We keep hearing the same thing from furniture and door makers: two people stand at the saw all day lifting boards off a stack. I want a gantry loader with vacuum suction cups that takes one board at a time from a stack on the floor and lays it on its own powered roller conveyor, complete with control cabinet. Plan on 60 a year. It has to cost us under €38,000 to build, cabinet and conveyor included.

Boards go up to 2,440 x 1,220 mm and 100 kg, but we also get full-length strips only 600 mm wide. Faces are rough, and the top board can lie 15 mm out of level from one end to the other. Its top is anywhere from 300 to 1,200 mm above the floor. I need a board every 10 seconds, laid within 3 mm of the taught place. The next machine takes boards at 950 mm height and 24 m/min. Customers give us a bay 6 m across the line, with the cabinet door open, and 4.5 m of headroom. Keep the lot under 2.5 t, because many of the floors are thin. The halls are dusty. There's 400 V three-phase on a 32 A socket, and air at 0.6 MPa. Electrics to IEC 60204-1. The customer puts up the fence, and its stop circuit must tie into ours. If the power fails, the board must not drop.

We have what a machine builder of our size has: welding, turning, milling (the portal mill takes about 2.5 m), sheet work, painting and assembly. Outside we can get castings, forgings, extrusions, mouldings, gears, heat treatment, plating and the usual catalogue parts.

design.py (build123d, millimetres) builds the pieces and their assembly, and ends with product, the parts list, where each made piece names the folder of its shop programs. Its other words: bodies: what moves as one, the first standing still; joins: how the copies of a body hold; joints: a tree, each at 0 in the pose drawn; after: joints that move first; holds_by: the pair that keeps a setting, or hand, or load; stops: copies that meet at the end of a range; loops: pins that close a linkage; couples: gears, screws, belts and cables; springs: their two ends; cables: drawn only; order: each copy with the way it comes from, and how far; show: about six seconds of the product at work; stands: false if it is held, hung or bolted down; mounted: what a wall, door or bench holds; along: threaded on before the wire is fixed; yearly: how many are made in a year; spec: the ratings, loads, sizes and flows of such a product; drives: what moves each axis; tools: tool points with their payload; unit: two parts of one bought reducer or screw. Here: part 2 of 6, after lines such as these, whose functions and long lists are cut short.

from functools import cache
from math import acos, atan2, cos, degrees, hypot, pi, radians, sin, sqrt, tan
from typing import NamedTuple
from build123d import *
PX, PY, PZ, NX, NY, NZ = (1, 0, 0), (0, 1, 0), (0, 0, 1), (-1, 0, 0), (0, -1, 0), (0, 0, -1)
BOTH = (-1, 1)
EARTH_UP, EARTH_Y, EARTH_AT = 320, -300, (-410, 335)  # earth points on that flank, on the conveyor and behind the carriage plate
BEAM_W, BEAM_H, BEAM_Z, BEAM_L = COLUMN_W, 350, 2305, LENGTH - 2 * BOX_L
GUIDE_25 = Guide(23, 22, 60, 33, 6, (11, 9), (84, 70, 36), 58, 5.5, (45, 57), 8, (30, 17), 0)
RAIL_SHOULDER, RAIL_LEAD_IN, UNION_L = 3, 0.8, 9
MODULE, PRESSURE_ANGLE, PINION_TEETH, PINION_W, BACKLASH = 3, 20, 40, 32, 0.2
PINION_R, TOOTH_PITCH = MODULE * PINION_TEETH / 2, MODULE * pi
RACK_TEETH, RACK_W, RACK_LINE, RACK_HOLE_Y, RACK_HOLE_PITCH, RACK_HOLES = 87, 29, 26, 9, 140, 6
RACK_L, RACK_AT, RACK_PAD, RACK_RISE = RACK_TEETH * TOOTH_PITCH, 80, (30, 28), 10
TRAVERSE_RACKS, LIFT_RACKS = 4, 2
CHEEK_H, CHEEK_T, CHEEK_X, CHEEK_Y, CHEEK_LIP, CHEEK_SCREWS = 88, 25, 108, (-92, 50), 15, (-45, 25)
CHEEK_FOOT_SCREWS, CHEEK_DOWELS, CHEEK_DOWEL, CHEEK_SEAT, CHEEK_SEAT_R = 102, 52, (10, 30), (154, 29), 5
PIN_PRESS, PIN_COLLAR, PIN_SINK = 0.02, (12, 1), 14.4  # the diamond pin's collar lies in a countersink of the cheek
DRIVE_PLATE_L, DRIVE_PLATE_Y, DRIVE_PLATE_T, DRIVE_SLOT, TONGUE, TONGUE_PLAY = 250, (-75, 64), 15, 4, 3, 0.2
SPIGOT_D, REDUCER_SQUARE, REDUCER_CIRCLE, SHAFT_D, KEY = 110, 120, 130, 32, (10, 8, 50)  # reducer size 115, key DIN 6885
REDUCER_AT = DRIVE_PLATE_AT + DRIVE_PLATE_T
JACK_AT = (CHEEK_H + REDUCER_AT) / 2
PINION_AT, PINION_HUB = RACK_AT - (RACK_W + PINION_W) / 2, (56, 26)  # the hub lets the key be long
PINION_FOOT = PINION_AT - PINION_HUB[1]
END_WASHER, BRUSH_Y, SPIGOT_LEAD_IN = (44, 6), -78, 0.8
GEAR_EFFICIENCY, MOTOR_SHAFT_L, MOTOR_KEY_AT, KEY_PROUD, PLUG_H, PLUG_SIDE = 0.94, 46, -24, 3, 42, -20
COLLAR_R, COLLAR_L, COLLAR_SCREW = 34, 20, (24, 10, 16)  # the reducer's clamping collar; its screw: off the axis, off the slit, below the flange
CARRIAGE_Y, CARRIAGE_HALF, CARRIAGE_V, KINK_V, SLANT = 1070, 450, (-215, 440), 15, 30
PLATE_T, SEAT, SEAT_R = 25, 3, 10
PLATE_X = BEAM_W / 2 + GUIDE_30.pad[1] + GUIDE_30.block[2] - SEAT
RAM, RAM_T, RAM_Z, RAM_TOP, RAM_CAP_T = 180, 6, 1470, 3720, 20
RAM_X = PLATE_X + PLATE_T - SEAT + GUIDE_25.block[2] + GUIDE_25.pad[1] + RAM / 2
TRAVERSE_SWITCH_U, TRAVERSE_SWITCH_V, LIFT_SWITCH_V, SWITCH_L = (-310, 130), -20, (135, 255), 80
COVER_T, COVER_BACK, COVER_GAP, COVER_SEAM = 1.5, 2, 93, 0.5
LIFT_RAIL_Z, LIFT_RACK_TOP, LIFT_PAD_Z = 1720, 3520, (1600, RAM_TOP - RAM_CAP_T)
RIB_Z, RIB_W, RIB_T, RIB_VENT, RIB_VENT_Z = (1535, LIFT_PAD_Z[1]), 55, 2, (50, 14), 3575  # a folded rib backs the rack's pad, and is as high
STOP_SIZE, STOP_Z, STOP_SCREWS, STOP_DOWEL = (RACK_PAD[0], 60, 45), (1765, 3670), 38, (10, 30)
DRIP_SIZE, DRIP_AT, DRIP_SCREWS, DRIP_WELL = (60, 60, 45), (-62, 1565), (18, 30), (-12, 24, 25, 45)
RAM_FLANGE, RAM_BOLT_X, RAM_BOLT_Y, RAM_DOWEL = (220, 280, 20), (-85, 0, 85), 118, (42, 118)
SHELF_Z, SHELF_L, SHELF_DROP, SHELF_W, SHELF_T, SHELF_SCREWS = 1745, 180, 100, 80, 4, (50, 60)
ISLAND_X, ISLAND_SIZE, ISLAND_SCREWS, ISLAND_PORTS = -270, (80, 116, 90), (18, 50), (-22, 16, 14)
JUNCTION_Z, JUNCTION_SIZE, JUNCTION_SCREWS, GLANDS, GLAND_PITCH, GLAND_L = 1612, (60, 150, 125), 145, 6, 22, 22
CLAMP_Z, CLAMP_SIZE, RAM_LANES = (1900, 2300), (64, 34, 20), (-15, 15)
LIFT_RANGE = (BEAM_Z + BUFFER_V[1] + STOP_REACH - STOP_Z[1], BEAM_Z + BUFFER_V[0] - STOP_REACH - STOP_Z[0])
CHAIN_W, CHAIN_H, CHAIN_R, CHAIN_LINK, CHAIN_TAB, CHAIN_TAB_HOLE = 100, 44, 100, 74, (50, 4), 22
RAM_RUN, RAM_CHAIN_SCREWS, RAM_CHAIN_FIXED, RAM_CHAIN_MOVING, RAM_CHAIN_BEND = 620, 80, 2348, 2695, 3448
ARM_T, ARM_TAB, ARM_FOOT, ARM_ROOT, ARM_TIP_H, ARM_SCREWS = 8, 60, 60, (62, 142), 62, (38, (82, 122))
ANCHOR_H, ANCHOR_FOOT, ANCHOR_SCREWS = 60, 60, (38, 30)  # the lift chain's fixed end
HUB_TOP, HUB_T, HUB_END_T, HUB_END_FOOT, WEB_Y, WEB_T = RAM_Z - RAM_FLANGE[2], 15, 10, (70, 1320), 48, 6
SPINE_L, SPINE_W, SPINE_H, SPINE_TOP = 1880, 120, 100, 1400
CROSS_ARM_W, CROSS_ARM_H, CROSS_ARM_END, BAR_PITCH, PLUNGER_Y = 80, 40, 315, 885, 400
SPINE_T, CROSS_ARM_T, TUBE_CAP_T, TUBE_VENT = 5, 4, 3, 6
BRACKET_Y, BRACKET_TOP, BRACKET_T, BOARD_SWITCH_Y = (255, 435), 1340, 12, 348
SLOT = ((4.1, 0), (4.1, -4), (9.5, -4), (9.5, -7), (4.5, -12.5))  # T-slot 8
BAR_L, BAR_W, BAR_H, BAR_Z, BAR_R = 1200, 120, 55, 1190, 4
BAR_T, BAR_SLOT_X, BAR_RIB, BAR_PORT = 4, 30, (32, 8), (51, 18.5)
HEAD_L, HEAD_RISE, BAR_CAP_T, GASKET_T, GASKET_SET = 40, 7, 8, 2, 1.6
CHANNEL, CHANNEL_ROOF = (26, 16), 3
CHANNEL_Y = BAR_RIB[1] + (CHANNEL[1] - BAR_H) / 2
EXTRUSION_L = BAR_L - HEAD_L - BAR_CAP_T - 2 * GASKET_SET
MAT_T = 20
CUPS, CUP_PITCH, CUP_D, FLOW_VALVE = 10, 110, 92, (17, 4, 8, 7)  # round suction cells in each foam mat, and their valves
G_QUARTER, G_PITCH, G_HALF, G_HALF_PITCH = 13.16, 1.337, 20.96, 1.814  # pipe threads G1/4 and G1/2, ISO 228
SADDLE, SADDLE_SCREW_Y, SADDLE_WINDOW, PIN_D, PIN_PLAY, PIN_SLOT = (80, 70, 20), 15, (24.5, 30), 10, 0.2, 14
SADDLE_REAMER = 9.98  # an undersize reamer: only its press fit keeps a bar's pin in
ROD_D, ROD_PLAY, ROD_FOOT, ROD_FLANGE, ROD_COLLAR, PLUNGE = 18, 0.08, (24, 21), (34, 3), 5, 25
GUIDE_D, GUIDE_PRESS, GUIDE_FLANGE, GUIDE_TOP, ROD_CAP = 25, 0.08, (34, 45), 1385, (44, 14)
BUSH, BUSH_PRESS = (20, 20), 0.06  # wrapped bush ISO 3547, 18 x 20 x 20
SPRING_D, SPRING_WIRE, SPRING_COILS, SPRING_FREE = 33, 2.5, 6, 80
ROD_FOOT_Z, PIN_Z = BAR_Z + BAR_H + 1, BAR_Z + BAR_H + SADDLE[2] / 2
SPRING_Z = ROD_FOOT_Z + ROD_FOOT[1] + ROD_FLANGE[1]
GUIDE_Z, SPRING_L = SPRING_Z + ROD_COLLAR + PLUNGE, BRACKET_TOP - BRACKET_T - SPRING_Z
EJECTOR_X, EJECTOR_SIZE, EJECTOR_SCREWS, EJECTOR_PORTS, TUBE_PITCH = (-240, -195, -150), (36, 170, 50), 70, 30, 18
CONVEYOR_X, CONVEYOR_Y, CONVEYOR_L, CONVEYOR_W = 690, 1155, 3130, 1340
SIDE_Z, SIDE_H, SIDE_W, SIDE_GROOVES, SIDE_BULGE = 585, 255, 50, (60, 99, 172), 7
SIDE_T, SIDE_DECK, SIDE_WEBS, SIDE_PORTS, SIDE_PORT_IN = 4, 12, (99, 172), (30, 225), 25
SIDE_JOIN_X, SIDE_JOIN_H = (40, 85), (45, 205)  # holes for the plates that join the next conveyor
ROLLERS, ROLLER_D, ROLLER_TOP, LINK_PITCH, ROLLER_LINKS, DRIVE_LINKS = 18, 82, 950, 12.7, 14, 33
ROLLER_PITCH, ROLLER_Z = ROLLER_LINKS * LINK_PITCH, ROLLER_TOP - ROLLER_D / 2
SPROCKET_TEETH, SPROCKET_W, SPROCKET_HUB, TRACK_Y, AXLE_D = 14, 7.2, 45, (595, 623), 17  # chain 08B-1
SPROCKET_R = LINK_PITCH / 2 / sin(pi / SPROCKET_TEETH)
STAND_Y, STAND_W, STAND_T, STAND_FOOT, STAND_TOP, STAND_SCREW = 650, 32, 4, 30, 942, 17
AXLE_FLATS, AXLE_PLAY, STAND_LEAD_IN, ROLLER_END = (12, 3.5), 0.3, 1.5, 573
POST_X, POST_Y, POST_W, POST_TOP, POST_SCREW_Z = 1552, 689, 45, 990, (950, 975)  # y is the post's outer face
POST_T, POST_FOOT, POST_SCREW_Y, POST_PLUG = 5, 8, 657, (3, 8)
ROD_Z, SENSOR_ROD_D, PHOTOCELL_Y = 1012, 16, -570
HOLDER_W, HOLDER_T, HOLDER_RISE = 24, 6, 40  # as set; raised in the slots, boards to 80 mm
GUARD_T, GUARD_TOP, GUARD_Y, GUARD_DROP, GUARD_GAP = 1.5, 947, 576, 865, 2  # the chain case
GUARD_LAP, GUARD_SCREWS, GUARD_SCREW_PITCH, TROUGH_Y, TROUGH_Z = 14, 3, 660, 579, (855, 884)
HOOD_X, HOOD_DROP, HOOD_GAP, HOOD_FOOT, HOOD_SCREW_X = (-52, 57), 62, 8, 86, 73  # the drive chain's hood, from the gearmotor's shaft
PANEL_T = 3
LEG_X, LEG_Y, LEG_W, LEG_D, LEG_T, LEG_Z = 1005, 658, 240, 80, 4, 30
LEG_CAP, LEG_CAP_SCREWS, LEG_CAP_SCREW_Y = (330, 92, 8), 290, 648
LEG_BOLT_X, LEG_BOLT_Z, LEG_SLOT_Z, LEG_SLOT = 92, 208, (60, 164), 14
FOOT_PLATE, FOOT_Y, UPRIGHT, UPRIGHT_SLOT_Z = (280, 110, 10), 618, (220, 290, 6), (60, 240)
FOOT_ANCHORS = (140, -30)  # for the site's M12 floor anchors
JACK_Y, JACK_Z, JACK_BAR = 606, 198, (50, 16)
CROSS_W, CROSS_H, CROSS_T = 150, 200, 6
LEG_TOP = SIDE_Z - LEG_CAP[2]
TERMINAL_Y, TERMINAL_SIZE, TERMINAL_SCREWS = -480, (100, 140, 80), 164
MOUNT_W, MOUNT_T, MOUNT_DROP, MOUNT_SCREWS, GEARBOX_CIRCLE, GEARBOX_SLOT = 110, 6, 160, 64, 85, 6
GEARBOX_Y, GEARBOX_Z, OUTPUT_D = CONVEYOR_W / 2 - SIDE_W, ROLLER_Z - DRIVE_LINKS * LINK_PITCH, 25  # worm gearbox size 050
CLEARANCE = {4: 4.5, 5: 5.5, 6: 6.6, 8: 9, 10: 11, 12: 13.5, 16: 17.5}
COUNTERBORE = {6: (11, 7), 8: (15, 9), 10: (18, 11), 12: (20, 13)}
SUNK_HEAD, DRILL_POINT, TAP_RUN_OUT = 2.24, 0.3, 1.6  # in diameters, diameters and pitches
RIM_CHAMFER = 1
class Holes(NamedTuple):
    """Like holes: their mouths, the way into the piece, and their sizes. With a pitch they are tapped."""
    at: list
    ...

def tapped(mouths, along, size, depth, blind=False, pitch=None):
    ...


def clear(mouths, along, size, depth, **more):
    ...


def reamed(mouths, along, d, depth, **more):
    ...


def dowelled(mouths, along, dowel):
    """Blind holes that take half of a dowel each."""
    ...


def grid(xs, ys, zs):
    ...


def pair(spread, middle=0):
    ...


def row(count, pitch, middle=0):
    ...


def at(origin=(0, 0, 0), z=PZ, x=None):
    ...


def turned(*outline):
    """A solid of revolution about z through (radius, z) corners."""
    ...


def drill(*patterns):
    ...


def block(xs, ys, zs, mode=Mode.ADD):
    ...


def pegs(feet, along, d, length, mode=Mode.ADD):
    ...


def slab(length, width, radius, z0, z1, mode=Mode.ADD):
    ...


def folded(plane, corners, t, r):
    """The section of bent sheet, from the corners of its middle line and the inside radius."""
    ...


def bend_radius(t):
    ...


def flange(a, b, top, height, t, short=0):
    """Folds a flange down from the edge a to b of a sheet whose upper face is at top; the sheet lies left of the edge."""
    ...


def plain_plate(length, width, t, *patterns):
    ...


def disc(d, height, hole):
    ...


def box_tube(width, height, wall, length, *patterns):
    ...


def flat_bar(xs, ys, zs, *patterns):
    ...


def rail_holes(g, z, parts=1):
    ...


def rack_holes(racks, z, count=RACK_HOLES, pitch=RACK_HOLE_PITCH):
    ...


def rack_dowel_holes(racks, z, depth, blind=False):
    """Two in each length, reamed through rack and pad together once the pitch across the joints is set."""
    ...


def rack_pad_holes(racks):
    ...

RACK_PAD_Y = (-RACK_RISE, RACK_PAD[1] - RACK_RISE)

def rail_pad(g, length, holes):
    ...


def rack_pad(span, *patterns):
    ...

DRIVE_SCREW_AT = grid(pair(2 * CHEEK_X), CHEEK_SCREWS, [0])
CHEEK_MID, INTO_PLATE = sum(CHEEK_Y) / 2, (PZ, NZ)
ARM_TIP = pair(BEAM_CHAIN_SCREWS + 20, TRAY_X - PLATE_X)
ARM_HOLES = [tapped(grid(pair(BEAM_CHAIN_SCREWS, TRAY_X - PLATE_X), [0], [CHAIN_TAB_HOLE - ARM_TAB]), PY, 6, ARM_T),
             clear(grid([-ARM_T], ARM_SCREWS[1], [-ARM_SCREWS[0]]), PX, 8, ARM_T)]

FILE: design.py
@cache
def make_chain_arm():
    """Reaches over the beam and tows the beam's cable chain."""
    bend = ARM_T + bend_radius(ARM_T)
    tab, foot = [(x, bend) for x in ARM_TIP], [(-bend, h) for h in ARM_ROOT]
    with BuildPart() as arm:
        with BuildSketch():
            Polygon(*tab, (ARM_TIP[1], bend + ARM_T), (-2 * ARM_FOOT, ARM_ROOT[0]), *foot, (-ARM_FOOT, ARM_ROOT[1]), (ARM_TIP[1], ARM_TIP_H),
                    (ARM_TIP[0], ARM_TIP_H),
                    align=None)
        extrude(amount=-ARM_T)
        flange(*tab, 0, ARM_TAB, ARM_T)
        flange(*foot, 0, ARM_FOOT, ARM_T)
        drill(*ARM_HOLES)
    return arm.part


ANCHOR_HOLES = [tapped(grid([0], [0], pair(RAM_CHAIN_SCREWS, RAM_X - PLATE_X - PLATE_T)), PX, 6, ARM_T),
                clear(grid([ANCHOR_SCREWS[0]], pair(ANCHOR_SCREWS[1]), [ARM_T]), NZ, 8, ARM_T)]


@cache
def make_chain_anchor():
    half, tip = ARM_T / 2, RAM_X - PLATE_X - PLATE_T + CHAIN_W / 2 + 2
    with BuildPart() as anchor:
        extrude(folded(Plane.XZ, [(ANCHOR_FOOT, half), (half, half), (half, tip)], ARM_T, bend_radius(ARM_T)), amount=ANCHOR_H / 2, both=True)
        drill(*ANCHOR_HOLES)
    return anchor.part


# ================================================================ rack drives: z along the motor, +y toward the rack
REDUCER_SCREW_XY = pair(REDUCER_CIRCLE / sqrt(2))
DRIVE_PLATE_HOLES = clear(grid(REDUCER_SCREW_XY, REDUCER_SCREW_XY, [0]), PZ, 8, DRIVE_PLATE_T, head=COUNTERBORE[8])
CHEEK_TOP = REDUCER_AT + 4
CHEEK_HOLES = [tapped(grid(pair(CHEEK_FOOT_SCREWS, CHEEK_MID), [-SEAT], [CHEEK_T / 2]), PY, 10, 21, blind=True),
               dowelled(grid(pair(CHEEK_DOWELS, CHEEK_MID), [-SEAT], [CHEEK_T / 2]), PY, CHEEK_DOWEL)._replace(sunk=PIN_SINK),
               tapped(grid(CHEEK_SCREWS, [CHEEK_H], [CHEEK_T / 2]), NY, 12, 24, blind=True),
               tapped([(CHEEK_Y[0], JACK_AT, CHEEK_T / 2)], PX, 8, CHEEK_LIP)]
TONGUE_X = CHEEK_X - (CHEEK_T + TONGUE_PLAY) / 2
REDUCER_HOLES = tapped(grid(REDUCER_SCREW_XY, REDUCER_SCREW_XY, [0]), PZ, 8, 16)
SHAFT_END = PINION_FOOT + 1 - REDUCER_AT
SHAFT_HOLE = tapped([(0, 0, SHAFT_END)], PZ, 12, 28)
KEY_AT = (SHAFT_D / 2 - 5, 0, (PINION_FOOT + 1 + PINION_AT + PINION_W) / 2)


def motor_holes(s, z):
    return grid(pair(s.circle / sqrt(2)), pair(s.circle / sqrt(2)), [z])


def adapter_holes(s):
    return tapped(motor_holes(s, s.reducer), NZ, s.screw, 20)


def collar_seat(s):
    return COLLAR_SCREW[0], COLLAR_SCREW[1], s.reducer - COLLAR_SCREW[2]


def collar_thread(s):
    return tapped([(COLLAR_SCREW[0], 0, s.reducer - COLLAR_SCREW[2])], NY, 6, COLLAR_R)


def plug_feet(s):
    """Where the power plug and the encoder plug stand on a motor."""
    return [(-s.square / 2, PLUG_SIDE, s.body - 35), (-s.square / 2, PLUG_SIDE, (s.body + s.length) / 2)]


def motor_key_at(s):
    """The key lies opposite the collar's slit."""
    return at((s.key[1] - KEY_PROUD - s.shaft / 2, 0, MOTOR_KEY_AT), PZ, NX)


@cache
def drive_plate_blank():
    with BuildPart() as plate:
        with BuildSketch():
            with Locations((0, sum(DRIVE_PLATE_Y) / 2)):
                RectangleRounded(DRIVE_PLATE_L, DRIVE_PLATE_Y[1] - DRIVE_PLATE_Y[0], 5)
            Circle(SPIGOT_D / 2, mode=Mode.SUBTRACT)
            with Locations([p[:2] for p in DRIVE_SCREW_AT]):
                SlotCenterToCenter(DRIVE_SLOT, CLEARANCE[12], rotation=90, mode=Mode.SUBTRACT)
        extrude(amount=DRIVE_PLATE_T)
    return plate.part


@cache
def make_drive_plate():
    """Carries the reducer by its spigot. Its tongue slides between the cheeks to set the pinion's backlash, and passes the rack's force to them."""
    with BuildPart() as plate:
        add(drive_plate_blank())
        chamfer([e for e in plate.edges().filter_by(GeomType.CIRCLE).group_by(Axis.Z)[-1] if e.radius > SPIGOT_D / 4], SPIGOT_LEAD_IN)
        for side in BOTH:
            block((side * TONGUE_X, side * DRIVE_PLATE_L / 2), DRIVE_PLATE_Y, (0, TONGUE), Mode.SUBTRACT)
        drill(DRIVE_PLATE_HOLES)
    return plate.part


@cache
def make_drive_cheek():
    """Stands in its seat on a dowel, a diamond pin and two screws."""
    lip = CHEEK_Y[0] + CHEEK_LIP
    with BuildPart() as cheek:
        with BuildSketch():
            Polygon((CHEEK_Y[0], -SEAT), (CHEEK_Y[1], -SEAT), (CHEEK_Y[1], CHEEK_H), (lip, CHEEK_H), (lip, CHEEK_TOP), (CHEEK_Y[0], CHEEK_TOP), align=None)
        extrude(amount=CHEEK_T)
        drill(*CHEEK_HOLES)
    return cheek.part


END_WASHER_HOLE = clear([(0, 0, END_WASHER[1])], NZ, 12, END_WASHER[1])


@cache
def make_end_washer():
    return disc(*END_WASHER, END_WASHER_HOLE)


@cache
def make_reducer(s):
    with BuildPart() as case:
        pegs([(0, 0, 0)], NZ, SPIGOT_D - 0.03, 12)
        chamfer(case.edges().group_by(Axis.Z)[0], 1)
        slab(REDUCER_SQUARE, REDUCER_SQUARE, 10, 0, 22)
        pegs([(0, 0, 0)], PZ, REDUCER_SQUARE - 4, s.reducer)
        slab(s.square, s.square, 10, s.reducer - 28, s.reducer)
        add(turned((0, -12), (22.55, -12), (22.55, 20), (50, 20), (50, 50), (25.05, 50), (25.05, 68), (COLLAR_R + 2, 68), (COLLAR_R + 2, s.reducer - 5),
                   (s.spigot / 2, s.reducer - 5), (s.spigot / 2, s.reducer), (0, s.reducer)), mode=Mode.SUBTRACT)
        pegs([collar_seat(s)], PY, 12, s.square / 2, Mode.SUBTRACT)  # the way in for the collar's key
        drill(REDUCER_HOLES, adapter_holes(s))
    return case.part


@cache
def make_reducer_output():
    shoulder = PINION_AT + PINION_W - REDUCER_AT
    with BuildPart() as shaft:
        add(turned((0, SHAFT_END), (SHAFT_D / 2 - 1, SHAFT_END), (SHAFT_D / 2, SHAFT_END + 1), (SHAFT_D / 2, shoulder), (22.5, shoulder), (22.5, 20.1), (48, 20.1),
                   (48, 45), (0, 45)))
        with Locations((KEY_AT[0], 0, KEY_AT[2] - REDUCER_AT)):
            add(make_key(*KEY), mode=Mode.SUBTRACT)
        drill(SHAFT_HOLE)
    return shaft.part


@cache
def make_reducer_input(s):
    """The sun gear's slit hub, which takes the motor's key and clamps its shaft."""
    floor, top = s.reducer - MOTOR_SHAFT_L - 1, s.reducer - 6
    with BuildPart() as hub:
        add(turned((0, 45.2), (48, 45.2), (48, 49.9), (25, 49.9), (25, top - COLLAR_L), (COLLAR_R, top - COLLAR_L), (COLLAR_R, top), (s.shaft / 2, top),
                   (s.shaft / 2, floor), (0, floor)))
        block((0, COLLAR_R), pair(2), (floor, top), Mode.SUBTRACT)
        block((-s.shaft / 2 - KEY_PROUD - 0.3, 0), pair(s.key[0] + 0.02), (floor, top), Mode.SUBTRACT)
        drill(clear([Vector(collar_seat(s)) + Vector(PY) * COLLAR_R], NY, 6, COLLAR_R + COLLAR_SCREW[1], head=(11, COLLAR_R)), collar_thread(s))
    return hub.part


@cache
def make_servo(s):
    half, corner, side = s.square / 2, s.circle / sqrt(2), s.square * 0.27
    with BuildPart() as motor:
        slab(s.square, s.square, 10, 0, s.flange)
        with BuildSketch(Plane.XY.offset(s.flange)):
            Rectangle(s.square, s.square)
            with GridLocations(2 * half, 2 * half, 2, 2):
                RectangleRounded(s.square - corner + 3 * s.screw, s.square - corner + 3 * s.screw, s.screw, mode=Mode.SUBTRACT)
        extrude(amount=s.body - s.flange)
        pegs([(0, 0, s.body)], PZ, s.square * 0.75, s.length - s.body)  # the encoder's cap
        fillet(motor.edges().group_by(Axis.Z)[-1], 8)
        pegs([(0, 0, 0)], NZ, s.spigot - 0.03, 4)
        for (x, y, z), d in zip(plug_feet(s), (36, 24)):
            block((x - 6, -side), pair(d + 6, y), pair(d + 6, z))
            pegs([(x, y, z)], NX, d, PLUG_H)
        add(turned((0, -4), (s.shaft / 2 + 0.05, -4), (s.shaft / 2 + 0.05, 20), (side + 0.5, 20), (side + 0.5, s.body - 30), (s.shaft / 2 + 0.05, s.body - 30),
                   (s.shaft / 2 + 0.05, s.body + 20), (0, s.body + 20)), mode=Mode.SUBTRACT)
        drill(clear(motor_holes(s, s.flange), NZ, s.screw, s.flange))
    return motor.part


@cache
def make_rotor(s):
    r, core = s.shaft / 2, s.square * 0.27
    with BuildPart() as rotor:
        add(turned((0, -MOTOR_SHAFT_L), (r - 1, -MOTOR_SHAFT_L), (r, 1 - MOTOR_SHAFT_L), (r, 20.1), (core, 20.1), (core, s.body - 30.1), (r, s.body - 30.1),
                   (r, s.body + 18), (0, s.body + 18)))
        with Locations(motor_key_at(s)):
            add(make_key(*s.key), mode=Mode.SUBTRACT)
    return rotor.part


@cache
def make_key(width, height, length):
    with BuildPart() as key:
        with BuildSketch(Plane.YZ):
            SlotOverall(length, width, rotation=90)
        extrude(amount=height)
    return key.part


@cache
def make_pinion():
    base, root, tip = PINION_R * cos(radians(PRESSURE_ANGLE)), PINION_R - 1.25 * MODULE, PINION_R + MODULE

    def flank(r, middle, side):
        roll, pressure = acos(min(base / r, 1)), radians(PRESSURE_ANGLE)
        angle = middle + side * ((TOOTH_PITCH - BACKLASH) / 4 / PINION_R + tan(pressure) - pressure - tan(roll) + roll)
        return r * cos(angle), r * sin(angle)

    with BuildPart() as pinion:
        with BuildSketch():
            with BuildLine():
                for k in range(PINION_TEETH):
                    a, b = 2 * pi * k / PINION_TEETH, 2 * pi * (k + 1) / PINION_TEETH
                    ThreePointArc(*[flank(r, a, -1) for r in (root, PINION_R, tip)])
                    Line(flank(tip, a, -1), flank(tip, a, 1))
                    ThreePointArc(*[flank(r, a, 1) for r in (tip, PINION_R, root)])
                    Line(flank(root, a, 1), flank(root, b, -1))
            make_face()
        extrude(amount=PINION_W)
        pegs([(0, 0, 0)], NZ, *PINION_HUB)
        pegs([(0, 0, PINION_W)], NZ, SHAFT_D + 0.02, PINION_W + PINION_HUB[1], Mode.SUBTRACT)
        block((0, KEY_AT[0] + KEY[1] + 0.3), pair(KEY[0] + 0.02), (-PINION_HUB[1], PINION_W), Mode.SUBTRACT)
    return pinion.part


def rack_screw_holes(racks):
    return clear(rack_holes(racks, RACK_W), NZ, 8, RACK_W, head=COUNTERBORE[8])


# The lengths of a rack butt together in the middle of a gap; they are drawn as one
@cache
def make_rack(racks):
    half, slope, root, tip = (TOOTH_PITCH - BACKLASH) / 4, tan(radians(PRESSURE_ANGLE)), RACK_LINE - 1.25 * MODULE, RACK_LINE + MODULE
    teeth = [((k + 0.5) * TOOTH_PITCH + side * (half - (y - RACK_LINE) * slope), y)
             for k in reversed(range(racks * RACK_TEETH)) for side, y in ((1, root), (1, tip), (-1, tip), (-1, root))]
    with BuildPart() as rack:
        with BuildSketch():
            Polygon((0, root), (0, 0), (racks * RACK_L, 0), (racks * RACK_L, root), *teeth, align=None)
        extrude(amount=RACK_W)
        drill(rack_screw_holes(racks), rack_dowel_holes(racks, RACK_W, RACK_W))
    return rack.part


def rail_section(g, start=0, play=0):
    w, h = g.width / 2 + play, g.height + play
    half = [(w, 0), (w, 0.25 * g.height + play), (w - 4, 0.4 * g.height + play), (w - 4, 0.58 * g.height - play), (w, 0.73 * g.height - play), (w, h - 2),
            (w - 2, h)]
    with BuildSketch(Plane.YZ.offset(start)) as section:
        Polygon(*half, *[(-y, z) for y, z in reversed(half)], align=None)
    return section.sketch


def rail_screw_holes(g):
    return clear(rail_holes(g, g.height), NZ, g.screw, g.height, head=g.head)


def union_tip(g):
    return g.block[0] / 2 + UNION_L, 0, (g.height + g.block[2]) / 2 - 1


def block_holes(g):
    return tapped(grid(pair(g.block_holes[0]), pair(g.block_holes[1]), [g.block[2]]), NZ, g.block_screw, g.block_screw + 6)


@cache
def make_rail(g):
    with BuildPart() as rail:
        extrude(rail_section(g, g.run_on), amount=g.length - 2 * g.run_on)
        chamfer(rail.faces().filter_by(Axis.X).edges(), RAIL_LEAD_IN)
        drill(rail_screw_holes(g))
    return rail.part


@cache
def make_ball_block(g):
    length, width, height = g.block
    with BuildPart() as part:
        block(pair(g.steel), pair(width), (height - g.block_screw - 6, height))
        block(pair(length), pair(g.block_holes[1] - g.block_screw - 4), (g.clear, height - 1.5))  # with the end caps and wipers
        pegs([union_tip(g)], NX, 7, UNION_L)  # union for the oil line
        extrude(rail_section(g, play=0.04), amount=length, both=True, mode=Mode.SUBTRACT)
        drill(block_holes(g))
    return part.part


# ================================================================ ram
RAM_BASE = at((RAM_X, CARRIAGE_Y, 0))
RAM_DOG_Z = [BEAM_Z + v - end for end, v in zip(LIFT_RANGE, LIFT_SWITCH_V)]
SHELF_SCREW_Z = SHELF_Z - SHELF_SCREWS[1]
RAM_TUBE_HOLES = [
    tapped(grid([-RAM / 2], [0], [z - RAM_Z for z in RAM_DOG_Z]) + grid([-RAM / 2], pair(SHELF_SCREWS[0]), [SHELF_SCREW_Z - RAM_Z]), PX, 6, RAM_T),
    tapped(grid(pair(RAM_CHAIN_SCREWS), [RAM / 2], [RAM_CHAIN_MOVING - CHAIN_TAB_HOLE - RAM_Z]) + grid([0], [RAM / 2], [z - RAM_Z for z in CLAMP_Z]), NY, 6, RAM_T),
    tapped(grid([RAM / 2], [0], pair(JUNCTION_SCREWS, JUNCTION_Z - RAM_Z)), NX, 6, RAM_T),
    tapped(grid([DRIP_AT[0] + DRIP_SCREWS[0]], [-RAM / 2], pair(DRIP_SCREWS[1], DRIP_AT[1] - RAM_Z)), PY, 6, RAM_T)]
RAM_RAIL_PAD_HOLES = tapped(rail_holes(GUIDE_25, 0), NZ, GUIDE_25.screw, 9, blind=True)
STOP_AT = grid([LIFT_RACK_TOP - z for z in STOP_Z], [RACK_PAD_Y[1]], [-RACK_PAD[0] / 2])
RAM_RACK_PAD_HOLES = [*rack_pad_holes(LIFT_RACKS), dowelled(STOP_AT[1:], NY, STOP_DOWEL),
                      tapped([(along, y, z) for x, y, z in STOP_AT[1:] for along in pair(STOP_SCREWS, x)], NY, 8, 17, blind=True)]
RAM_BOLT_AT = grid(RAM_BOLT_X, pair(2 * RAM_BOLT_Y), [0])
RAM_DOWEL_AT = [(side * RAM_DOWEL[0], side * RAM_DOWEL[1], 0) for side in BOTH]
RAM_FLANGE_HOLES = [clear(RAM_BOLT_AT, PZ, 12, RAM_FLANGE[2]), reamed(RAM_DOWEL_AT, PZ, 10, RAM_FLANGE[2])]
RAM_EYE_HOLE = tapped([(0, 0, RAM_CAP_T)], NZ, 16, RAM_CAP_T)  # vents the tube and takes a lifting eye of 700 kg
STOP_HOLES = [clear(grid([0], pair(STOP_SCREWS), [STOP_SIZE[2]]), NZ, 8, STOP_SIZE[2], head=COUNTERBORE[8]), dowelled([(0, 0, 0)], PZ, STOP_DOWEL)]
DRIP_HOLES = [clear(grid([DRIP_SCREWS[0]], pair(DRIP_SCREWS[1]), [DRIP_SIZE[2]]), NZ, 6, DRIP_SIZE[2]),
              Holes([(DRIP_WELL[0], DRIP_SIZE[1] / 2, DRIP_WELL[1])], NY, *DRIP_WELL[2:], blind=True, sunk=DRIP_WELL[2] + 7)]
SHELF_HOLES = [clear(grid([-SHELF_T], pair(SHELF_SCREWS[0]), [-SHELF_SCREWS[1]]), PX, 6, SHELF_T),
               clear(grid([ISLAND_X + ISLAND_SCREWS[0] + RAM / 2], pair(ISLAND_SCREWS[1]), [-SHELF_T]), PZ, 6, SHELF_T)]


@cache
def make_ram_tube():
    return box_tube(RAM, RAM, RAM_T, RAM_TOP - RAM_CAP_T - RAM_Z, *RAM_TUBE_HOLES)


@cache
def make_ram_cap():
    with BuildPart() as cap:
        slab(RAM, RAM, 2 * RAM_T, 0, RAM_CAP_T)
        drill(RAM_EYE_HOLE)
    return cap.part


@cache
def make_ram_flange():
    with BuildPart() as plate:
        slab(*RAM_FLANGE[:2], 10, 0, RAM_FLANGE[2])
        slab(RAM - 60, RAM - 60, 20, 0, RAM_FLANGE[2], Mode.SUBTRACT)
        drill(*RAM_FLANGE_HOLES)
    return plate.part


@cache
def make_ram_rail_pad():
    return rail_pad(GUIDE_25, GUIDE_25.length, RAM_RAIL_PAD_HOLES)


@cache
def make_ram_rack_pad():
    return rack_pad([LIFT_RACK_TOP - z for z in LIFT_PAD_Z], *RAM_RACK_PAD_HOLES)


@cache
def make_ram_rib():
    """Its open side lies against the rack's pad at x = 0; y is the height over the floor."""
    t, (low, top) = RIB_T, RIB_Z
    with BuildPart() as rib:
        with BuildSketch():
            with Locations((0, low)):
                Rectangle(RIB_W - 2 * t, top - low, align=Align.MIN)
            with Locations((RIB_VENT[1], RIB_VENT_Z)):
                SlotOverall(*RIB_VENT, rotation=90, mode=Mode.SUBTRACT)
        extrude(amount=-t)
        flange((RIB_W - 2 * t, low), (RIB_W - 2 * t, top), 0, RACK_PAD[1], t)
    return rib.part


@cache
def make_ram_lug():
    """The lower stop, welded to the rack's pad."""
    return flat_bar(pair(STOP_SIZE[0]), pair(STOP_SIZE[1]), (0, STOP_SIZE[2]))


@cache
def make_ram_stop():
    """The upper stop; it comes off to let the ram out of its blocks."""
    with BuildPart() as stop:
        add(make_ram_lug())
        drill(*STOP_HOLES)
    return stop.part


@cache
def make_drip_cup():
    """Keeps the oil that runs off the rack away from the boards."""
    return flat_bar(pair(DRIP_SIZE[0]), pair(DRIP_SIZE[1]), (0, DRIP_SIZE[2]), *DRIP_HOLES)


@cache
def make_valve_shelf():
    half = SHELF_T / 2
    with BuildPart() as shelf:
        extrude(folded(Plane.XZ, [(-SHELF_L, -half), (-half, -half), (-half, -SHELF_DROP)], SHELF_T, SHELF_T), amount=SHELF_W / 2, both=True)
        drill(*SHELF_HOLES)
    return shelf.part


# ================================================================ cup frame
HUB_HOLES = [tapped(RAM_BOLT_AT, NZ, 12, HUB_T), reamed(RAM_DOWEL_AT, NZ, 10, HUB_T)]
WEB_H, CROSS_ARM_L = HUB_TOP - HUB_T - SPINE_TOP, CROSS_ARM_END - SPINE_W / 2
SPINE_HOLES = tapped(grid(pair(EJECTOR_SCREWS), [SPINE_H / 2], [SPINE_L / 2 + x for x in EJECTOR_X]), NY, 6, SPINE_T)
BRACKET_HOLES = [tapped([(0, BOARD_SWITCH_Y - PLUNGER_Y, BRACKET_T)], NZ, 18, BRACKET_T, pitch=1), reamed([(0, 0, BRACKET_T)], NZ, GUIDE_D, BRACKET_T)]
SADDLE_HOLES = [clear([(side * BAR_SLOT_X, side * SADDLE_SCREW_Y, SADDLE[2]) for side in BOTH], NZ, 8, SADDLE[2]),
                reamed([(SADDLE[0] / 2, 0, SADDLE[2] / 2)], NX, SADDLE_REAMER, SADDLE[0], sunk=PIN_D + RIM_CHAMFER)]
ROD_L = GUIDE_TOP - ROD_FOOT_Z
ROD_THREAD = tapped([(0, 0, ROD_L)], NZ, 8, 19, blind=True)
ROD_EYE = reamed([(ROD_FOOT[0] / 2, 0, PIN_Z - ROD_FOOT_Z)], NX, PIN_D + PIN_PLAY, ROD_FOOT[0])
ROD_CAP_HOLE = clear([(0, 0, ROD_CAP[1])], NZ, 8, ROD_CAP[1], sunk=SUNK_HEAD * 8)
PORT_XY = (pair(2 * BAR_PORT[0]), pair(2 * BAR_PORT[1]))
CUP_Z = row(CUPS, CUP_PITCH, BAR_L / 2 - BAR_CAP_T - GASKET_SET)

BAR_HOLES = [tapped(grid([0], [-BAR_H / 2], CUP_Z), PY, G_QUARTER, BAR_RIB[1], pitch=G_PITCH),
             tapped(grid(*PORT_XY, [0]), PZ, 6, 20), tapped(grid(*PORT_XY, [EXTRUSION_L]), NZ, 6, 20)]
HEAD_TOP = BAR_H / 2 + HEAD_RISE
HEAD_HOLES = [clear(grid(*PORT_XY, [HEAD_L]), NZ, 6, HEAD_L, head=COUNTERBORE[6]),
              Holes([(0, CHANNEL_Y, 0)], PZ, CHANNEL[1], 28, blind=True),
              Holes([(0, HEAD_TOP, HEAD_L / 2)], NY, 19, HEAD_TOP - CHANNEL_Y - 2, blind=True),
              tapped([(0, HEAD_TOP, HEAD_L / 2)], NY, G_HALF, 16, pitch=G_HALF_PITCH)]
BAR_CAP_HOLES = clear(grid(*PORT_XY, [BAR_CAP_T]), NZ, 6, BAR_CAP_T)


@cache
def make_hub_plate():
    with BuildPart() as plate:
        slab(*RAM_FLANGE[:2], 10, -HUB_T, 0)
        drill(*HUB_HOLES)
    return plate.part


@cache
def make_hub_web():
    return plain_plate(RAM_FLANGE[0] - 2 * HUB_END_T, WEB_H, WEB_T)


@cache
def make_hub_end():
    """A yoke that straddles the spine; y = 0 lies on the spine's top."""
    reach, foot = RAM_FLANGE[1] / 2 - HUB_END_T, HUB_END_FOOT[1] - SPINE_TOP
    half = [(SPINE_W / 2, 0), (SPINE_W / 2, foot), (HUB_END_FOOT[0], foot), (reach, WEB_H - HUB_END_T), (reach, WEB_H)]
    with BuildPart() as yoke:
        with BuildSketch():
            Polygon(*half, *[(-x, y) for x, y in reversed(half)], align=None)
        extrude(amount=HUB_END_T)
    return yoke.part


def t_slots(places):
    with Locations(places):
        Polygon(*[(-x, y) for x, y in SLOT], *reversed(SLOT), align=None, mode=Mode.SUBTRACT)


@cache
def make_spine():
    return box_tube(SPINE_W, SPINE_H, SPINE_T, SPINE_L, SPINE_HOLES)


@cache
def make_cross_arm():
    return box_tube(CROSS_ARM_W, CROSS_ARM_H, CROSS_ARM_T, CROSS_ARM_L)


def tube_cap(width, height, wall):
    """Its hole lets the air out while it is welded on."""
    with BuildPart() as cap:
        slab(width, height, 2 * wall, 0, TUBE_CAP_T)
        pegs([(0, 2 * wall + TUBE_VENT / 2 - height / 2, 0)], PZ, TUBE_VENT, TUBE_CAP_T, Mode.SUBTRACT)
    return cap.part


@cache
def make_spine_cap():
    return tube_cap(SPINE_W, SPINE_H, SPINE_T)


@cache
def make_arm_cap():
    return tube_cap(CROSS_ARM_W, CROSS_ARM_H, CROSS_ARM_T)


@cache
def make_plunger_bracket():
    with BuildPart() as bracket:
        with BuildSketch() as outline:
            with Locations((0, sum(BRACKET_Y) / 2 - PLUNGER_Y)):
                Rectangle(CROSS_ARM_W, BRACKET_Y[1] - BRACKET_Y[0])
            fillet(outline.vertices().group_by(Axis.Y)[-1], 20)
        extrude(amount=BRACKET_T)
        drill(*BRACKET_HOLES)
    return bracket.part


def guide_outline():
    """Only the length in the bracket is a press fit; what passes through it first is relieved."""
    bore, seat, rim, low, top = BUSH[0] / 2, (GUIDE_D + GUIDE_PRESS) / 2, GUIDE_FLANGE[0] / 2, GUIDE_Z - BRACKET_TOP, GUIDE_FLANGE[1]
    pilot = GUIDE_D / 2 - 0.15
    return [(bore, low), (pilot - 0.5, low), (pilot, low + 1), (pilot, -BRACKET_T - 1), (seat, -BRACKET_T), (seat, 0), (rim, 0), (rim, top - RIM_CHAMFER),
            (rim - RIM_CHAMFER, top), (bore, top)]


@cache
def make_plunger_guide():
    return turned(*guide_outline())


@cache
def make_guide_bush():
    bore, seat = ROD_D / 2, (BUSH[0] + BUSH_PRESS) / 2
    return turned((bore, 0), (seat - 0.3, 0), (seat, 0.8), (seat, BUSH[1] - 0.8), (seat - 0.3, BUSH[1]), (bore, BUSH[1]))


def rod_outline():
    """The foot in the saddle, the spring's seat, the collar that meets the guide, and the stem."""
    r, foot, rim = (ROD_D - ROD_PLAY) / 2, ROD_FOOT[0] / 2, ROD_FLANGE[0] / 2
    seat = SPRING_Z - ROD_FOOT_Z
    return [(0, 0), (foot - RIM_CHAMFER, 0), (foot, RIM_CHAMFER), (foot, ROD_FOOT[1]), (rim, ROD_FOOT[1]), (rim, seat), (foot, seat), (foot, seat + ROD_COLLAR),
            (r, seat + ROD_COLLAR), (r, ROD_L - 1), (r - 1, ROD_L), (0, ROD_L)]


# A bar hangs on two pins, one in a hole and one in a slot, so that either end can rise alone.
@cache
def make_plunger_rod():
    with BuildPart() as rod:
        add(turned(*rod_outline()))
        drill(ROD_THREAD, ROD_EYE)
    return rod.part


@cache
def make_slotted_rod():
    with BuildPart() as rod:
        add(turned(*rod_outline()))
        with BuildSketch(Plane.YZ):
            with Locations((0, PIN_Z - ROD_FOOT_Z)):
                SlotOverall(PIN_SLOT, ROD_EYE.d)
        extrude(amount=ROD_FOOT[0] / 2, both=True, mode=Mode.SUBTRACT)
        drill(ROD_THREAD)
    return rod.part


@cache
def make_plunger_cap():
    return disc(*ROD_CAP, ROD_CAP_HOLE)


@cache
def make_plunger_spring():
    r = SPRING_D / 2
    return turned((r - SPRING_WIRE, 0), (r, 0), (r, SPRING_L), (r - SPRING_WIRE, SPRING_L))


@cache
def saddle_blank():
    with BuildPart() as saddle:
        slab(*SADDLE[:2], 8, 0, SADDLE[2])
        slab(*SADDLE_WINDOW, 3, 0, SADDLE[2], Mode.SUBTRACT)
    return saddle.part


@cache
def make_saddle():
    with BuildPart() as saddle:
        add(saddle_blank())
        drill(*SADDLE_HOLES)
    return saddle.part


def bar_section():
    """A hollow bar with two slots and four screw ports. Only the narrow channel over the valves' threads is pumped down: half a litre."""
    rib_h = BAR_RIB[1] + CHANNEL[1] + CHANNEL_ROOF
    with BuildSketch() as section:
        RectangleRounded(BAR_W, BAR_H, BAR_R)
        Rectangle(BAR_W - 2 * BAR_T, BAR_H - 2 * BAR_T, mode=Mode.SUBTRACT)
        with Locations((0, (rib_h - BAR_H) / 2)):
            Rectangle(BAR_RIB[0], rib_h)
        with Locations((0, CHANNEL_Y)):
            RectangleRounded(*CHANNEL, 3, mode=Mode.SUBTRACT)
        with Locations([(x, BAR_H / 2) for x in pair(2 * BAR_SLOT_X)]):
            Polygon((-12.5, 0), (-12.5, -8), (-5.5, -15.5), (5.5, -15.5), (12.5, -8), (12.5, 0), align=None)
        t_slots([(x, BAR_H / 2) for x in pair(2 * BAR_SLOT_X)])
        with GridLocations(2 * BAR_PORT[0], 2 * BAR_PORT[1], 2, 2):
            RectangleRounded(12, 12, 1)
            Circle(2.5, mode=Mode.SUBTRACT)
    return section.sketch


@cache
def make_vacuum_bar():
    with BuildPart() as bar:
        extrude(bar_section(), amount=EXTRUSION_L)
        drill(*BAR_HOLES)
    return bar.part


@cache
def make_suction_mat():
    """Closed-cell foam, glued under its bar. Each round cell is a suction cup, which seals on rough and warped boards."""
    with BuildPart() as mat:
        with BuildSketch():
            RectangleRounded(BAR_L, BAR_W, BAR_R)
            with GridLocations(CUP_PITCH, 0, CUPS, 1):
                Circle(CUP_D / 2, mode=Mode.SUBTRACT)
        extrude(amount=MAT_T)
    return mat.part


def head_outline():
    with BuildSketch() as outline:
        with Locations((0, HEAD_RISE / 2)):
            RectangleRounded(BAR_W, BAR_H + HEAD_RISE, BAR_R)
    return outline.sketch


@cache
def make_bar_head():
    """Leads the ejector's hose into the bar's channel."""
    with BuildPart() as head:
        extrude(head_outline(), amount=HEAD_L)
        drill(*HEAD_HOLES)
    return head.part


@cache
def make_bar_cap():
    with BuildPart() as cap:
        slab(BAR_W, BAR_H, BAR_R, 0, BAR_CAP_T)
        drill(BAR_CAP_HOLES)
    return cap.part


@cache
def make_bar_gasket():
    with BuildPart() as gasket:
        with BuildSketch():
            RectangleRounded(BAR_W, BAR_H, BAR_R)
            with Locations((0, CHANNEL_Y)):
                RectangleRounded(*CHANNEL, 3, mode=Mode.SUBTRACT)
            with GridLocations(2 * BAR_PORT[0], 2 * BAR_PORT[1], 2, 2):
                Circle(CLEARANCE[6] / 2, mode=Mode.SUBTRACT)
        extrude(amount=GASKET_T / 2, both=True)
    return gasket.part


# ================================================================ conveyor
CONVEYOR = at((CONVEYOR_X, CONVEYOR_Y, 0))
HALVES = [at(), at(x=NX)]
ROLLER_X = row(ROLLERS, ROLLER_PITCH)
SIDE_TOP, AXLE_SHOULDER = SIDE_Z + SIDE_H, STAND_Y - STAND_T
AXLE_HALF = AXLE_SHOULDER + AXLE_FLATS[1]
GUARD_SCREW_X, GUARD_SCREW_Z = row(GUARD_SCREWS, GUARD_SCREW_PITCH), SIDE_TOP - SIDE_DECK / 2
GUARD_L, TROUGH_L = CONVEYOR_L / 2, (CONVEYOR_L / 2 - ROLLER_X[0] - HOOD_X[1] - GUARD_T) / 2  # two lengths of each, with their seams
GUARD_X, TROUGH_X = pair(GUARD_L), pair(TROUGH_L, CONVEYOR_L / 2 - TROUGH_L)
SIDE_HOLES = [
    tapped(grid([STAND_Y - STAND_SCREW - CONVEYOR_W / 2], [SIDE_H], [CONVEYOR_L / 2 + x for x in ROLLER_X])
           + grid([POST_SCREW_Y - CONVEYOR_W / 2], [SIDE_H], pair(2 * POST_X, CONVEYOR_L / 2)), NY, 8, SIDE_DECK),
    tapped(grid([LEG_CAP_SCREW_Y - CONVEYOR_W / 2], [0], [CONVEYOR_L / 2 + x for leg in pair(2 * LEG_X) for x in pair(LEG_CAP_SCREWS, leg)]), PY, 8, SIDE_DECK),
    clear(grid([0], SIDE_JOIN_H, [z for x in SIDE_JOIN_X for z in (x, CONVEYOR_L - x)]), NX, 8, SIDE_T),
    tapped(grid([-SIDE_PORT_IN], SIDE_PORTS, [0]), PZ, 8, 22), tapped(grid([-SIDE_PORT_IN], SIDE_PORTS, [CONVEYOR_L]), NZ, 8, 22)]
DRIVE_SIDE_HOLES = [
    tapped(grid([-SIDE_PORT_IN], [0], pair(MOUNT_SCREWS, CONVEYOR_L / 2 + ROLLER_X[0])), PY, 8, SIDE_DECK),
    tapped(grid([-SIDE_W], SIDE_WEBS, [CONVEYOR_L / 2 + ROLLER_X[0] + HOOD_SCREW_X]), PX, 5, 13, blind=True),
    *[tapped(grid([face], [GUARD_SCREW_Z - SIDE_Z], [CONVEYOR_L / 2 + middle + x for middle in middles for x in GUARD_SCREW_X]), way, 5, 13, blind=True)
      for face, way, middles in ((0, NX, GUARD_X), (-SIDE_W, PX, TROUGH_X))]]
PANEL_HOLES = clear(grid(pair(CONVEYOR_W - 2 * SIDE_PORT_IN), [h - SIDE_H / 2 for h in SIDE_PORTS], [PANEL_T]), NZ, 8, PANEL_T)
STAND_FOOT_HOLE = clear([(0, -STAND_SCREW, STAND_T)], NZ, 8, STAND_T)
POST_FOOT_HOLE = clear([(0, POST_SCREW_Y - POST_Y + POST_W / 2, POST_FOOT)], NZ, 8, POST_FOOT)
POST_L = POST_TOP - POST_PLUG[0] - SIDE_TOP - POST_FOOT
POST_HOLES = tapped(grid([0], [POST_W / 2], [z - SIDE_TOP - POST_FOOT for z in POST_SCREW_Z]), NY, 6, POST_T)
HOLDER_HOLE = clear([(0, 0, HOLDER_T)], NZ, 6, HOLDER_T)
SENSOR_ROD_HOLES = [tapped([(0, 0, side * POST_Y)], (0, 0, -side), 6, 14, blind=True) for side in BOTH]
HOOD_HOLES = clear(grid([HOOD_SCREW_X], [SIDE_Z + h - GEARBOX_Z for h in SIDE_WEBS], [GUARD_T]), NZ, 5, GUARD_T)
AXLE_HOLES = [tapped([(0, 0, side * AXLE_HALF)], (0, 0, -side), 8, 22) for side in BOTH]
LEG_CAP_HOLES = clear(grid(pair(LEG_CAP_SCREWS), [LEG_CAP_SCREW_Y - LEG_Y + LEG_D / 2], [0]), PZ, 8, LEG_CAP[2])
LEG_BOLT_HOLES = clear(grid(pair(2 * LEG_BOLT_X), [0], [LEG_BOLT_Z]), NY, 12, LEG_T)
LEG_JACK_HOLES = [clear(grid([side * LEG_W / 2], pair(JACK_BAR[0] / 2, JACK_Y - LEG_Y), [JACK_Z]), (-side, 0, 0), 8, LEG_T) for side in BOTH]
JACK_BAR_L = LEG_W - 2 * LEG_T
JACK_BAR_HOLES = [tapped([(0, 0, JACK_BAR[1] / 2)], NZ, 16, JACK_BAR[1]),
                  *[tapped(grid([side * JACK_BAR_L / 2], pair(JACK_BAR[0] / 2), [0]), (-side, 0, 0), 8, 15, blind=True) for side in BOTH]]
CROSS_L = 2 * (LEG_Y - LEG_T)
CROSS_HOLES = tapped(grid([0], [-CROSS_H / 2], [CROSS_L / 2 + y for y in (*pair(TERMINAL_SCREWS, TERMINAL_Y), EARTH_Y)]), PY, 6, CROSS_T)
MOUNT_HOLES = clear(grid(pair(MOUNT_SCREWS), [SIDE_W - SIDE_PORT_IN], [SIDE_Z - GEARBOX_Z - MOUNT_T]), PZ, 8, MOUNT_T)
GEARBOX_SCREW_AT = [p for r in pair(GEARBOX_CIRCLE) for p in ((r, 0), (0, r))]  # beside and between the chain's strands, where a key reaches them
GEARBOX_HOLES = tapped([(x, 0, z) for x, z in GEARBOX_SCREW_AT], PY, 8, 14)


def side_section():
    """A ribbed hollow profile; its outer face is x = 0."""
    low, high = SIDE_GROOVES[1:]
    with BuildSketch() as section:
        Rectangle(SIDE_W, SIDE_H, align=(Align.MAX, Align.MIN))
        fillet(section.vertices(), 2)
        floors = [SIDE_DECK, *[y for web in SIDE_WEBS for y in pair(2 * SIDE_T, web)], SIDE_H - SIDE_DECK]
        for y0, y1 in zip(floors[::2], floors[1::2]):
            with Locations((-SIDE_W / 2, (y0 + y1) / 2)):
                RectangleRounded(SIDE_W - 2 * SIDE_T, y1 - y0, 2, mode=Mode.SUBTRACT)
        with Locations([(-SIDE_W / 2, y) for y in (*SIDE_PORTS, SIDE_GROOVES[0])]):
            Rectangle(SIDE_W - 2, SIDE_T)
        with Locations([(-SIDE_PORT_IN, y) for y in SIDE_PORTS]):
            Circle(7.5)
            Circle(3.4, mode=Mode.SUBTRACT)
        for inset, mode in ((0, Mode.ADD), (SIDE_T, Mode.SUBTRACT)):  # the crowned band
            with BuildLine():
                y0, y1 = low + SIDE_T + inset, high - SIDE_T - inset
                ThreePointArc((-inset, y0), (SIDE_BULGE - 1.3 * inset, (low + high) / 2), (-inset, y1))
                Polyline((-inset, y1), (-1 - inset, y1), (-1 - inset, y0), (-inset, y0))
            make_face(mode=mode)
        with Locations([(0, y) for y in SIDE_GROOVES]):
            RectangleRounded(4, 6, 1, mode=Mode.SUBTRACT)
    return section.sketch


@cache
def make_side_rail():
    with BuildPart() as rail:
        extrude(side_section(), amount=CONVEYOR_L)
        drill(*SIDE_HOLES)
    return rail.part


@cache
def make_drive_side_rail():
    with BuildPart() as rail:
        add(make_side_rail())
        drill(*DRIVE_SIDE_HOLES)
    return rail.part


def end_panel(ear_end):
    """Its ear shuts the end of the chain case."""
    w, h, ear = CONVEYOR_W / 2, SIDE_H / 2, GUARD_TOP - SIDE_Z - SIDE_H / 2
    shoulder = [(w, h), (ear_end, h)] * (ear_end < w)
    with BuildPart() as panel:
        with BuildSketch() as outline:
            Polygon((-w, -h), (w, -h), *shoulder, (ear_end, ear), (GUARD_Y - GUARD_GAP, ear), (GUARD_Y - GUARD_GAP, h), (-w, h), align=None)
            fillet(outline.vertices(), PANEL_T)
        extrude(amount=PANEL_T)
        drill(PANEL_HOLES)
    return panel.part


@cache
def make_end_panel():
    return end_panel(CONVEYOR_W / 2)


@cache
def make_outfeed_panel():
    """The photocell's post shuts the rest of this end."""
    return end_panel(POST_Y - POST_W - PANEL_T)


@cache
def make_roller_stand():
    """The axle drops into the slot by its flats, and lies there without its screw."""
    t, x, floor, top = STAND_T, (AXLE_FLATS[0] + AXLE_PLAY) / 2, ROLLER_Z - AXLE_D / 2 - SIDE_TOP, STAND_TOP - SIDE_TOP
    half = [(x, floor), (x, top - 2 * STAND_LEAD_IN), (x + STAND_LEAD_IN, top)]
    with BuildPart() as stand:
        extrude(folded(Plane.YZ, [(-STAND_FOOT, t / 2), (-t / 2, t / 2), (-t / 2, top)], t, bend_radius(t)), amount=STAND_W / 2, both=True)
        fillet(stand.edges().filter_by(Axis.Y).group_by(Axis.Z)[-1], 6)
        drill(STAND_FOOT_HOLE)
        with BuildSketch(Plane.XZ):
            Polygon(*half, *[(-x, z) for x, z in reversed(half)], align=None)
        extrude(amount=t, mode=Mode.SUBTRACT)
    return stand.part


@cache
def make_sensor_post():
    return box_tube(POST_W, POST_W, POST_T, POST_L, POST_HOLES)


@cache
def make_post_foot():
    """Its screw is reached through the post."""
    with BuildPart() as foot:
        slab(POST_W, POST_W, 2 * POST_T, 0, POST_FOOT)
        drill(POST_FOOT_HOLE)
    return foot.part


@cache
def make_post_plug():
    with BuildPart() as plug:
        slab(POST_W, POST_W, 2 * POST_T, 0, POST_PLUG[0])
        slab(POST_W - 2 * POST_T, POST_W - 2 * POST_T, POST_T, -POST_PLUG[1], 0)
    return plug.part


@cache
def make_rod_holder():
    """Sets the sensor rod's height; the origin lies on the rod's axis, and y is up."""
    low, high = POST_SCREW_Z[0] - HOLDER_RISE - ROD_Z, POST_SCREW_Z[1] - ROD_Z
    with BuildPart() as holder:
        with BuildSketch():
            with Locations((0, low / 2)):
                SlotCenterToCenter(-low, HOLDER_W, rotation=90)
            with Locations((0, (low + high) / 2)):
                SlotCenterToCenter(high - low, CLEARANCE[6], rotation=90, mode=Mode.SUBTRACT)
        extrude(amount=HOLDER_T)
        drill(HOLDER_HOLE)
    return holder.part


@cache
def make_sensor_rod():
    with BuildPart() as rod:
        Cylinder(SENSOR_ROD_D / 2, 2 * POST_Y)
        drill(*SENSOR_ROD_HOLES)
    return rod.part


# Guards, troughs, hood and the end panels' ears shut the chains in all round; a guard comes off by three screws of its own.
GUARD_FOOT, HOOD_D = SIDE_TOP - GUARD_LAP, GEARBOX_Y - TROUGH_Y
GUARD_HOLES = clear(grid(GUARD_SCREW_X, [CONVEYOR_W / 2 + GUARD_T], [GUARD_SCREW_Z]), NY, 5, GUARD_T)
TROUGH_HOLES = clear(grid(GUARD_SCREW_X, [GEARBOX_Y - GUARD_T], [GUARD_SCREW_Z]), PY, 5, GUARD_T)


def guard_channel(middle):
    half, notch = GUARD_T / 2, SPROCKET_HUB + 2 * GUARD_GAP
    inner, outer, top = GUARD_Y + half, CONVEYOR_W / 2 + half, GUARD_TOP - half
    section = folded(Plane.YZ, [(inner, GUARD_DROP), (inner, top), (outer, top), (outer, GUARD_FOOT)], GUARD_T, GUARD_T)
    with BuildPart() as guard:
        extrude(section, amount=GUARD_L / 2 - COVER_SEAM, both=True)
        with BuildSketch(Plane.XZ.offset(-GUARD_Y)):  # over the rollers' hubs
            with Locations([(x - middle, GUARD_DROP) for x in ROLLER_X if abs(x - middle) < GUARD_L / 2]):
                SlotCenterToCenter(2 * (ROLLER_Z - GUARD_DROP), notch, rotation=90)
        extrude(amount=-GUARD_T, mode=Mode.SUBTRACT)
        drill(GUARD_HOLES)
    return guard.part


@cache
def make_chain_guard():
    return guard_channel(GUARD_X[0])


@cache
def make_outfeed_guard():
    post = (POST_X - POST_W / 2 - GUARD_GAP - GUARD_X[1], POST_Y - POST_W - GUARD_GAP)
    with BuildPart() as guard:
        add(guard_channel(GUARD_X[1]))
        block((post[0], GUARD_L), (post[1], CONVEYOR_W), (GUARD_FOOT, GUARD_TOP), Mode.SUBTRACT)
    return guard.part


@cache
def make_chain_trough():
    half, (floor, top) = GUARD_T / 2, TROUGH_Z
    wall, leg = TROUGH_Y + half, GEARBOX_Y - half
    section = folded(Plane.YZ, [(wall, top), (wall, floor - half), (leg, floor - half), (leg, GUARD_FOOT)], GUARD_T, GUARD_T)
    with BuildPart() as trough:
        extrude(section, amount=TROUGH_L / 2 - COVER_SEAM, both=True)
        drill(TROUGH_HOLES)
    return trough.part


@cache
def make_drive_hood():
    """Shuts in the drive sprocket and its chain; z = 0 is the side rail's inner face, and y is up."""
    t, (left, right), low, (floor, high) = GUARD_T, HOOD_X, -HOOD_DROP, [z - GEARBOX_Z for z in TROUGH_Z]
    front, bend = HOOD_D - t / 2, 1.5 * t
    with BuildPart() as hood:
        section = folded(Plane.XZ.offset(-high), [(left, HOOD_GAP), (left, front), (right, front), (right, t / 2), (HOOD_FOOT, t / 2)], t, t)
        extrude(section, amount=high - low, dir=NY)
        block((0, HOOD_FOOT), (low, SIDE_Z - GEARBOX_Z), (0, HOOD_GAP), Mode.SUBTRACT)  # below the rail the motor passes
        block((0, HOOD_FOOT), (GUARD_FOOT - GUARD_GAP - GEARBOX_Z, high), (0, 3 * t), Mode.SUBTRACT)  # the trough lies on the rail here
        block((0, HOOD_FOOT), (floor, high), (0, 2 * HOOD_GAP), Mode.SUBTRACT)  # the first rollers' chain
        flange((left + bend, low), (right - bend, low), HOOD_D, HOOD_D - HOOD_GAP, t, COVER_SEAM)
        drill(HOOD_HOLES)
    return hood.part


@cache
def make_leg():
    x, y = (LEG_W - LEG_T) / 2, -LEG_T / 2
    with BuildPart() as leg:
        extrude(folded(Plane.XY.offset(LEG_Z), [(-x, -LEG_D), (-x, y), (x, y), (x, -LEG_D)], LEG_T, LEG_T), amount=LEG_TOP - LEG_Z, dir=PZ)
        with BuildSketch(Plane.XZ):
            with Locations([(x, sum(LEG_SLOT_Z) / 2) for x in pair(2 * LEG_BOLT_X)]):
                SlotCenterToCenter(LEG_SLOT_Z[1] - LEG_SLOT_Z[0], LEG_SLOT, rotation=90)
        extrude(amount=LEG_T, mode=Mode.SUBTRACT)
        drill(LEG_BOLT_HOLES, *LEG_JACK_HOLES)
    return leg.part


@cache
def make_leg_cap():
    with BuildPart() as cap:
        slab(*LEG_CAP[:2], 6, 0, LEG_CAP[2])
        drill(LEG_CAP_HOLES)
    return cap.part


@cache
def make_cross_member():
    return box_tube(CROSS_W, CROSS_H, CROSS_T, CROSS_L, CROSS_HOLES)


@cache
def make_foot_plate():
    with BuildPart() as plate:
        slab(*FOOT_PLATE[:2], 8, 0, FOOT_PLATE[2])
        drill(clear(grid(pair(FOOT_ANCHORS[0]), [FOOT_ANCHORS[1]], [0]), PZ, 12, FOOT_PLATE[2]))
    return plate.part


@cache
def make_foot_upright():
    with BuildPart() as upright:
        with BuildSketch():
            Rectangle(*UPRIGHT[:2], align=(Align.CENTER, Align.MIN))
            with Locations([(x, sum(UPRIGHT_SLOT_Z) / 2 - FOOT_PLATE[2]) for x in pair(2 * LEG_BOLT_X)]):
                SlotCenterToCenter(UPRIGHT_SLOT_Z[1] - UPRIGHT_SLOT_Z[0], LEG_SLOT, rotation=90, mode=Mode.SUBTRACT)
        extrude(amount=UPRIGHT[2])
    return upright.part


@cache
def make_jack_bar():
    return flat_bar(pair(JACK_BAR_L), pair(JACK_BAR[0]), pair(JACK_BAR[1]), *JACK_BAR_HOLES)


@cache
def make_gearmotor_mount():
    """The slots let the gearmotor down to tighten its chain."""
    half, top = MOUNT_T / 2, SIDE_Z - GEARBOX_Z
    with BuildPart() as mount:
        extrude(folded(Plane.YZ, [(-half, top - MOUNT_DROP), (-half, top - half), (SIDE_W - 4, top - half)], MOUNT_T, bend_radius(MOUNT_T)), amount=MOUNT_W / 2,
                both=True)
        with BuildSketch(Plane.XZ):
            SlotCenterToCenter(GEARBOX_SLOT, OUTPUT_D + 15, rotation=90)
            with Locations(GEARBOX_SCREW_AT):
                SlotCenterToCenter(GEARBOX_SLOT, CLEARANCE[8], rotation=90)
        extrude(amount=MOUNT_T, mode=Mode.SUBTRACT)
        drill(MOUNT_HOLES)
    return mount.part


def sprocket_teeth(middle):
    steps = ((-0.36, -4.3), (-0.1, 2.5), (0.1, 2.5), (0.36, -4.3))
    with BuildSketch(Plane.XY.offset(middle)) as teeth:
        Polygon(*[((SPROCKET_R + rise) * cos(a := 2 * pi * (k + f) / SPROCKET_TEETH), (SPROCKET_R + rise) * sin(a)) for k in range(SPROCKET_TEETH)
                  for f, rise in steps], align=None)
    extrude(teeth.sketch, amount=SPROCKET_W / 2, both=True)


@cache
def make_roller():
    start, end, r, bore = 5 - AXLE_SHOULDER, ROLLER_END, ROLLER_D / 2, AXLE_D / 2 + 0.05
    with BuildPart() as roller:
        add(turned((bore, start), (r - 2, start), (r, start + 2), (r, end), (SPROCKET_HUB / 2, end), (SPROCKET_HUB / 2, -start), (bore, -start),
                   (bore, end - 15), (r - 8, end - 15), (r - 8, start + 20), (bore, start + 20)))
        for y in TRACK_Y:
            sprocket_teeth(y)
    return roller.part


@cache
def make_roller_axle():
    r, collar = AXLE_D / 2, AXLE_SHOULDER - 4.8
    half = [(0, AXLE_HALF), (r, AXLE_HALF), (r, AXLE_SHOULDER), (12, AXLE_SHOULDER), (12, collar), (r, collar)]
    with BuildPart() as axle:
        add(turned(*[(r, -z) for r, z in half], *reversed(half)))
        for side, end, _ in grid(BOTH, BOTH, [0]):
            block((side * AXLE_FLATS[0] / 2, side * r), pair(AXLE_D), (end * AXLE_SHOULDER, end * AXLE_HALF), Mode.SUBTRACT)
        drill(*AXLE_HOLES)
    return axle.part
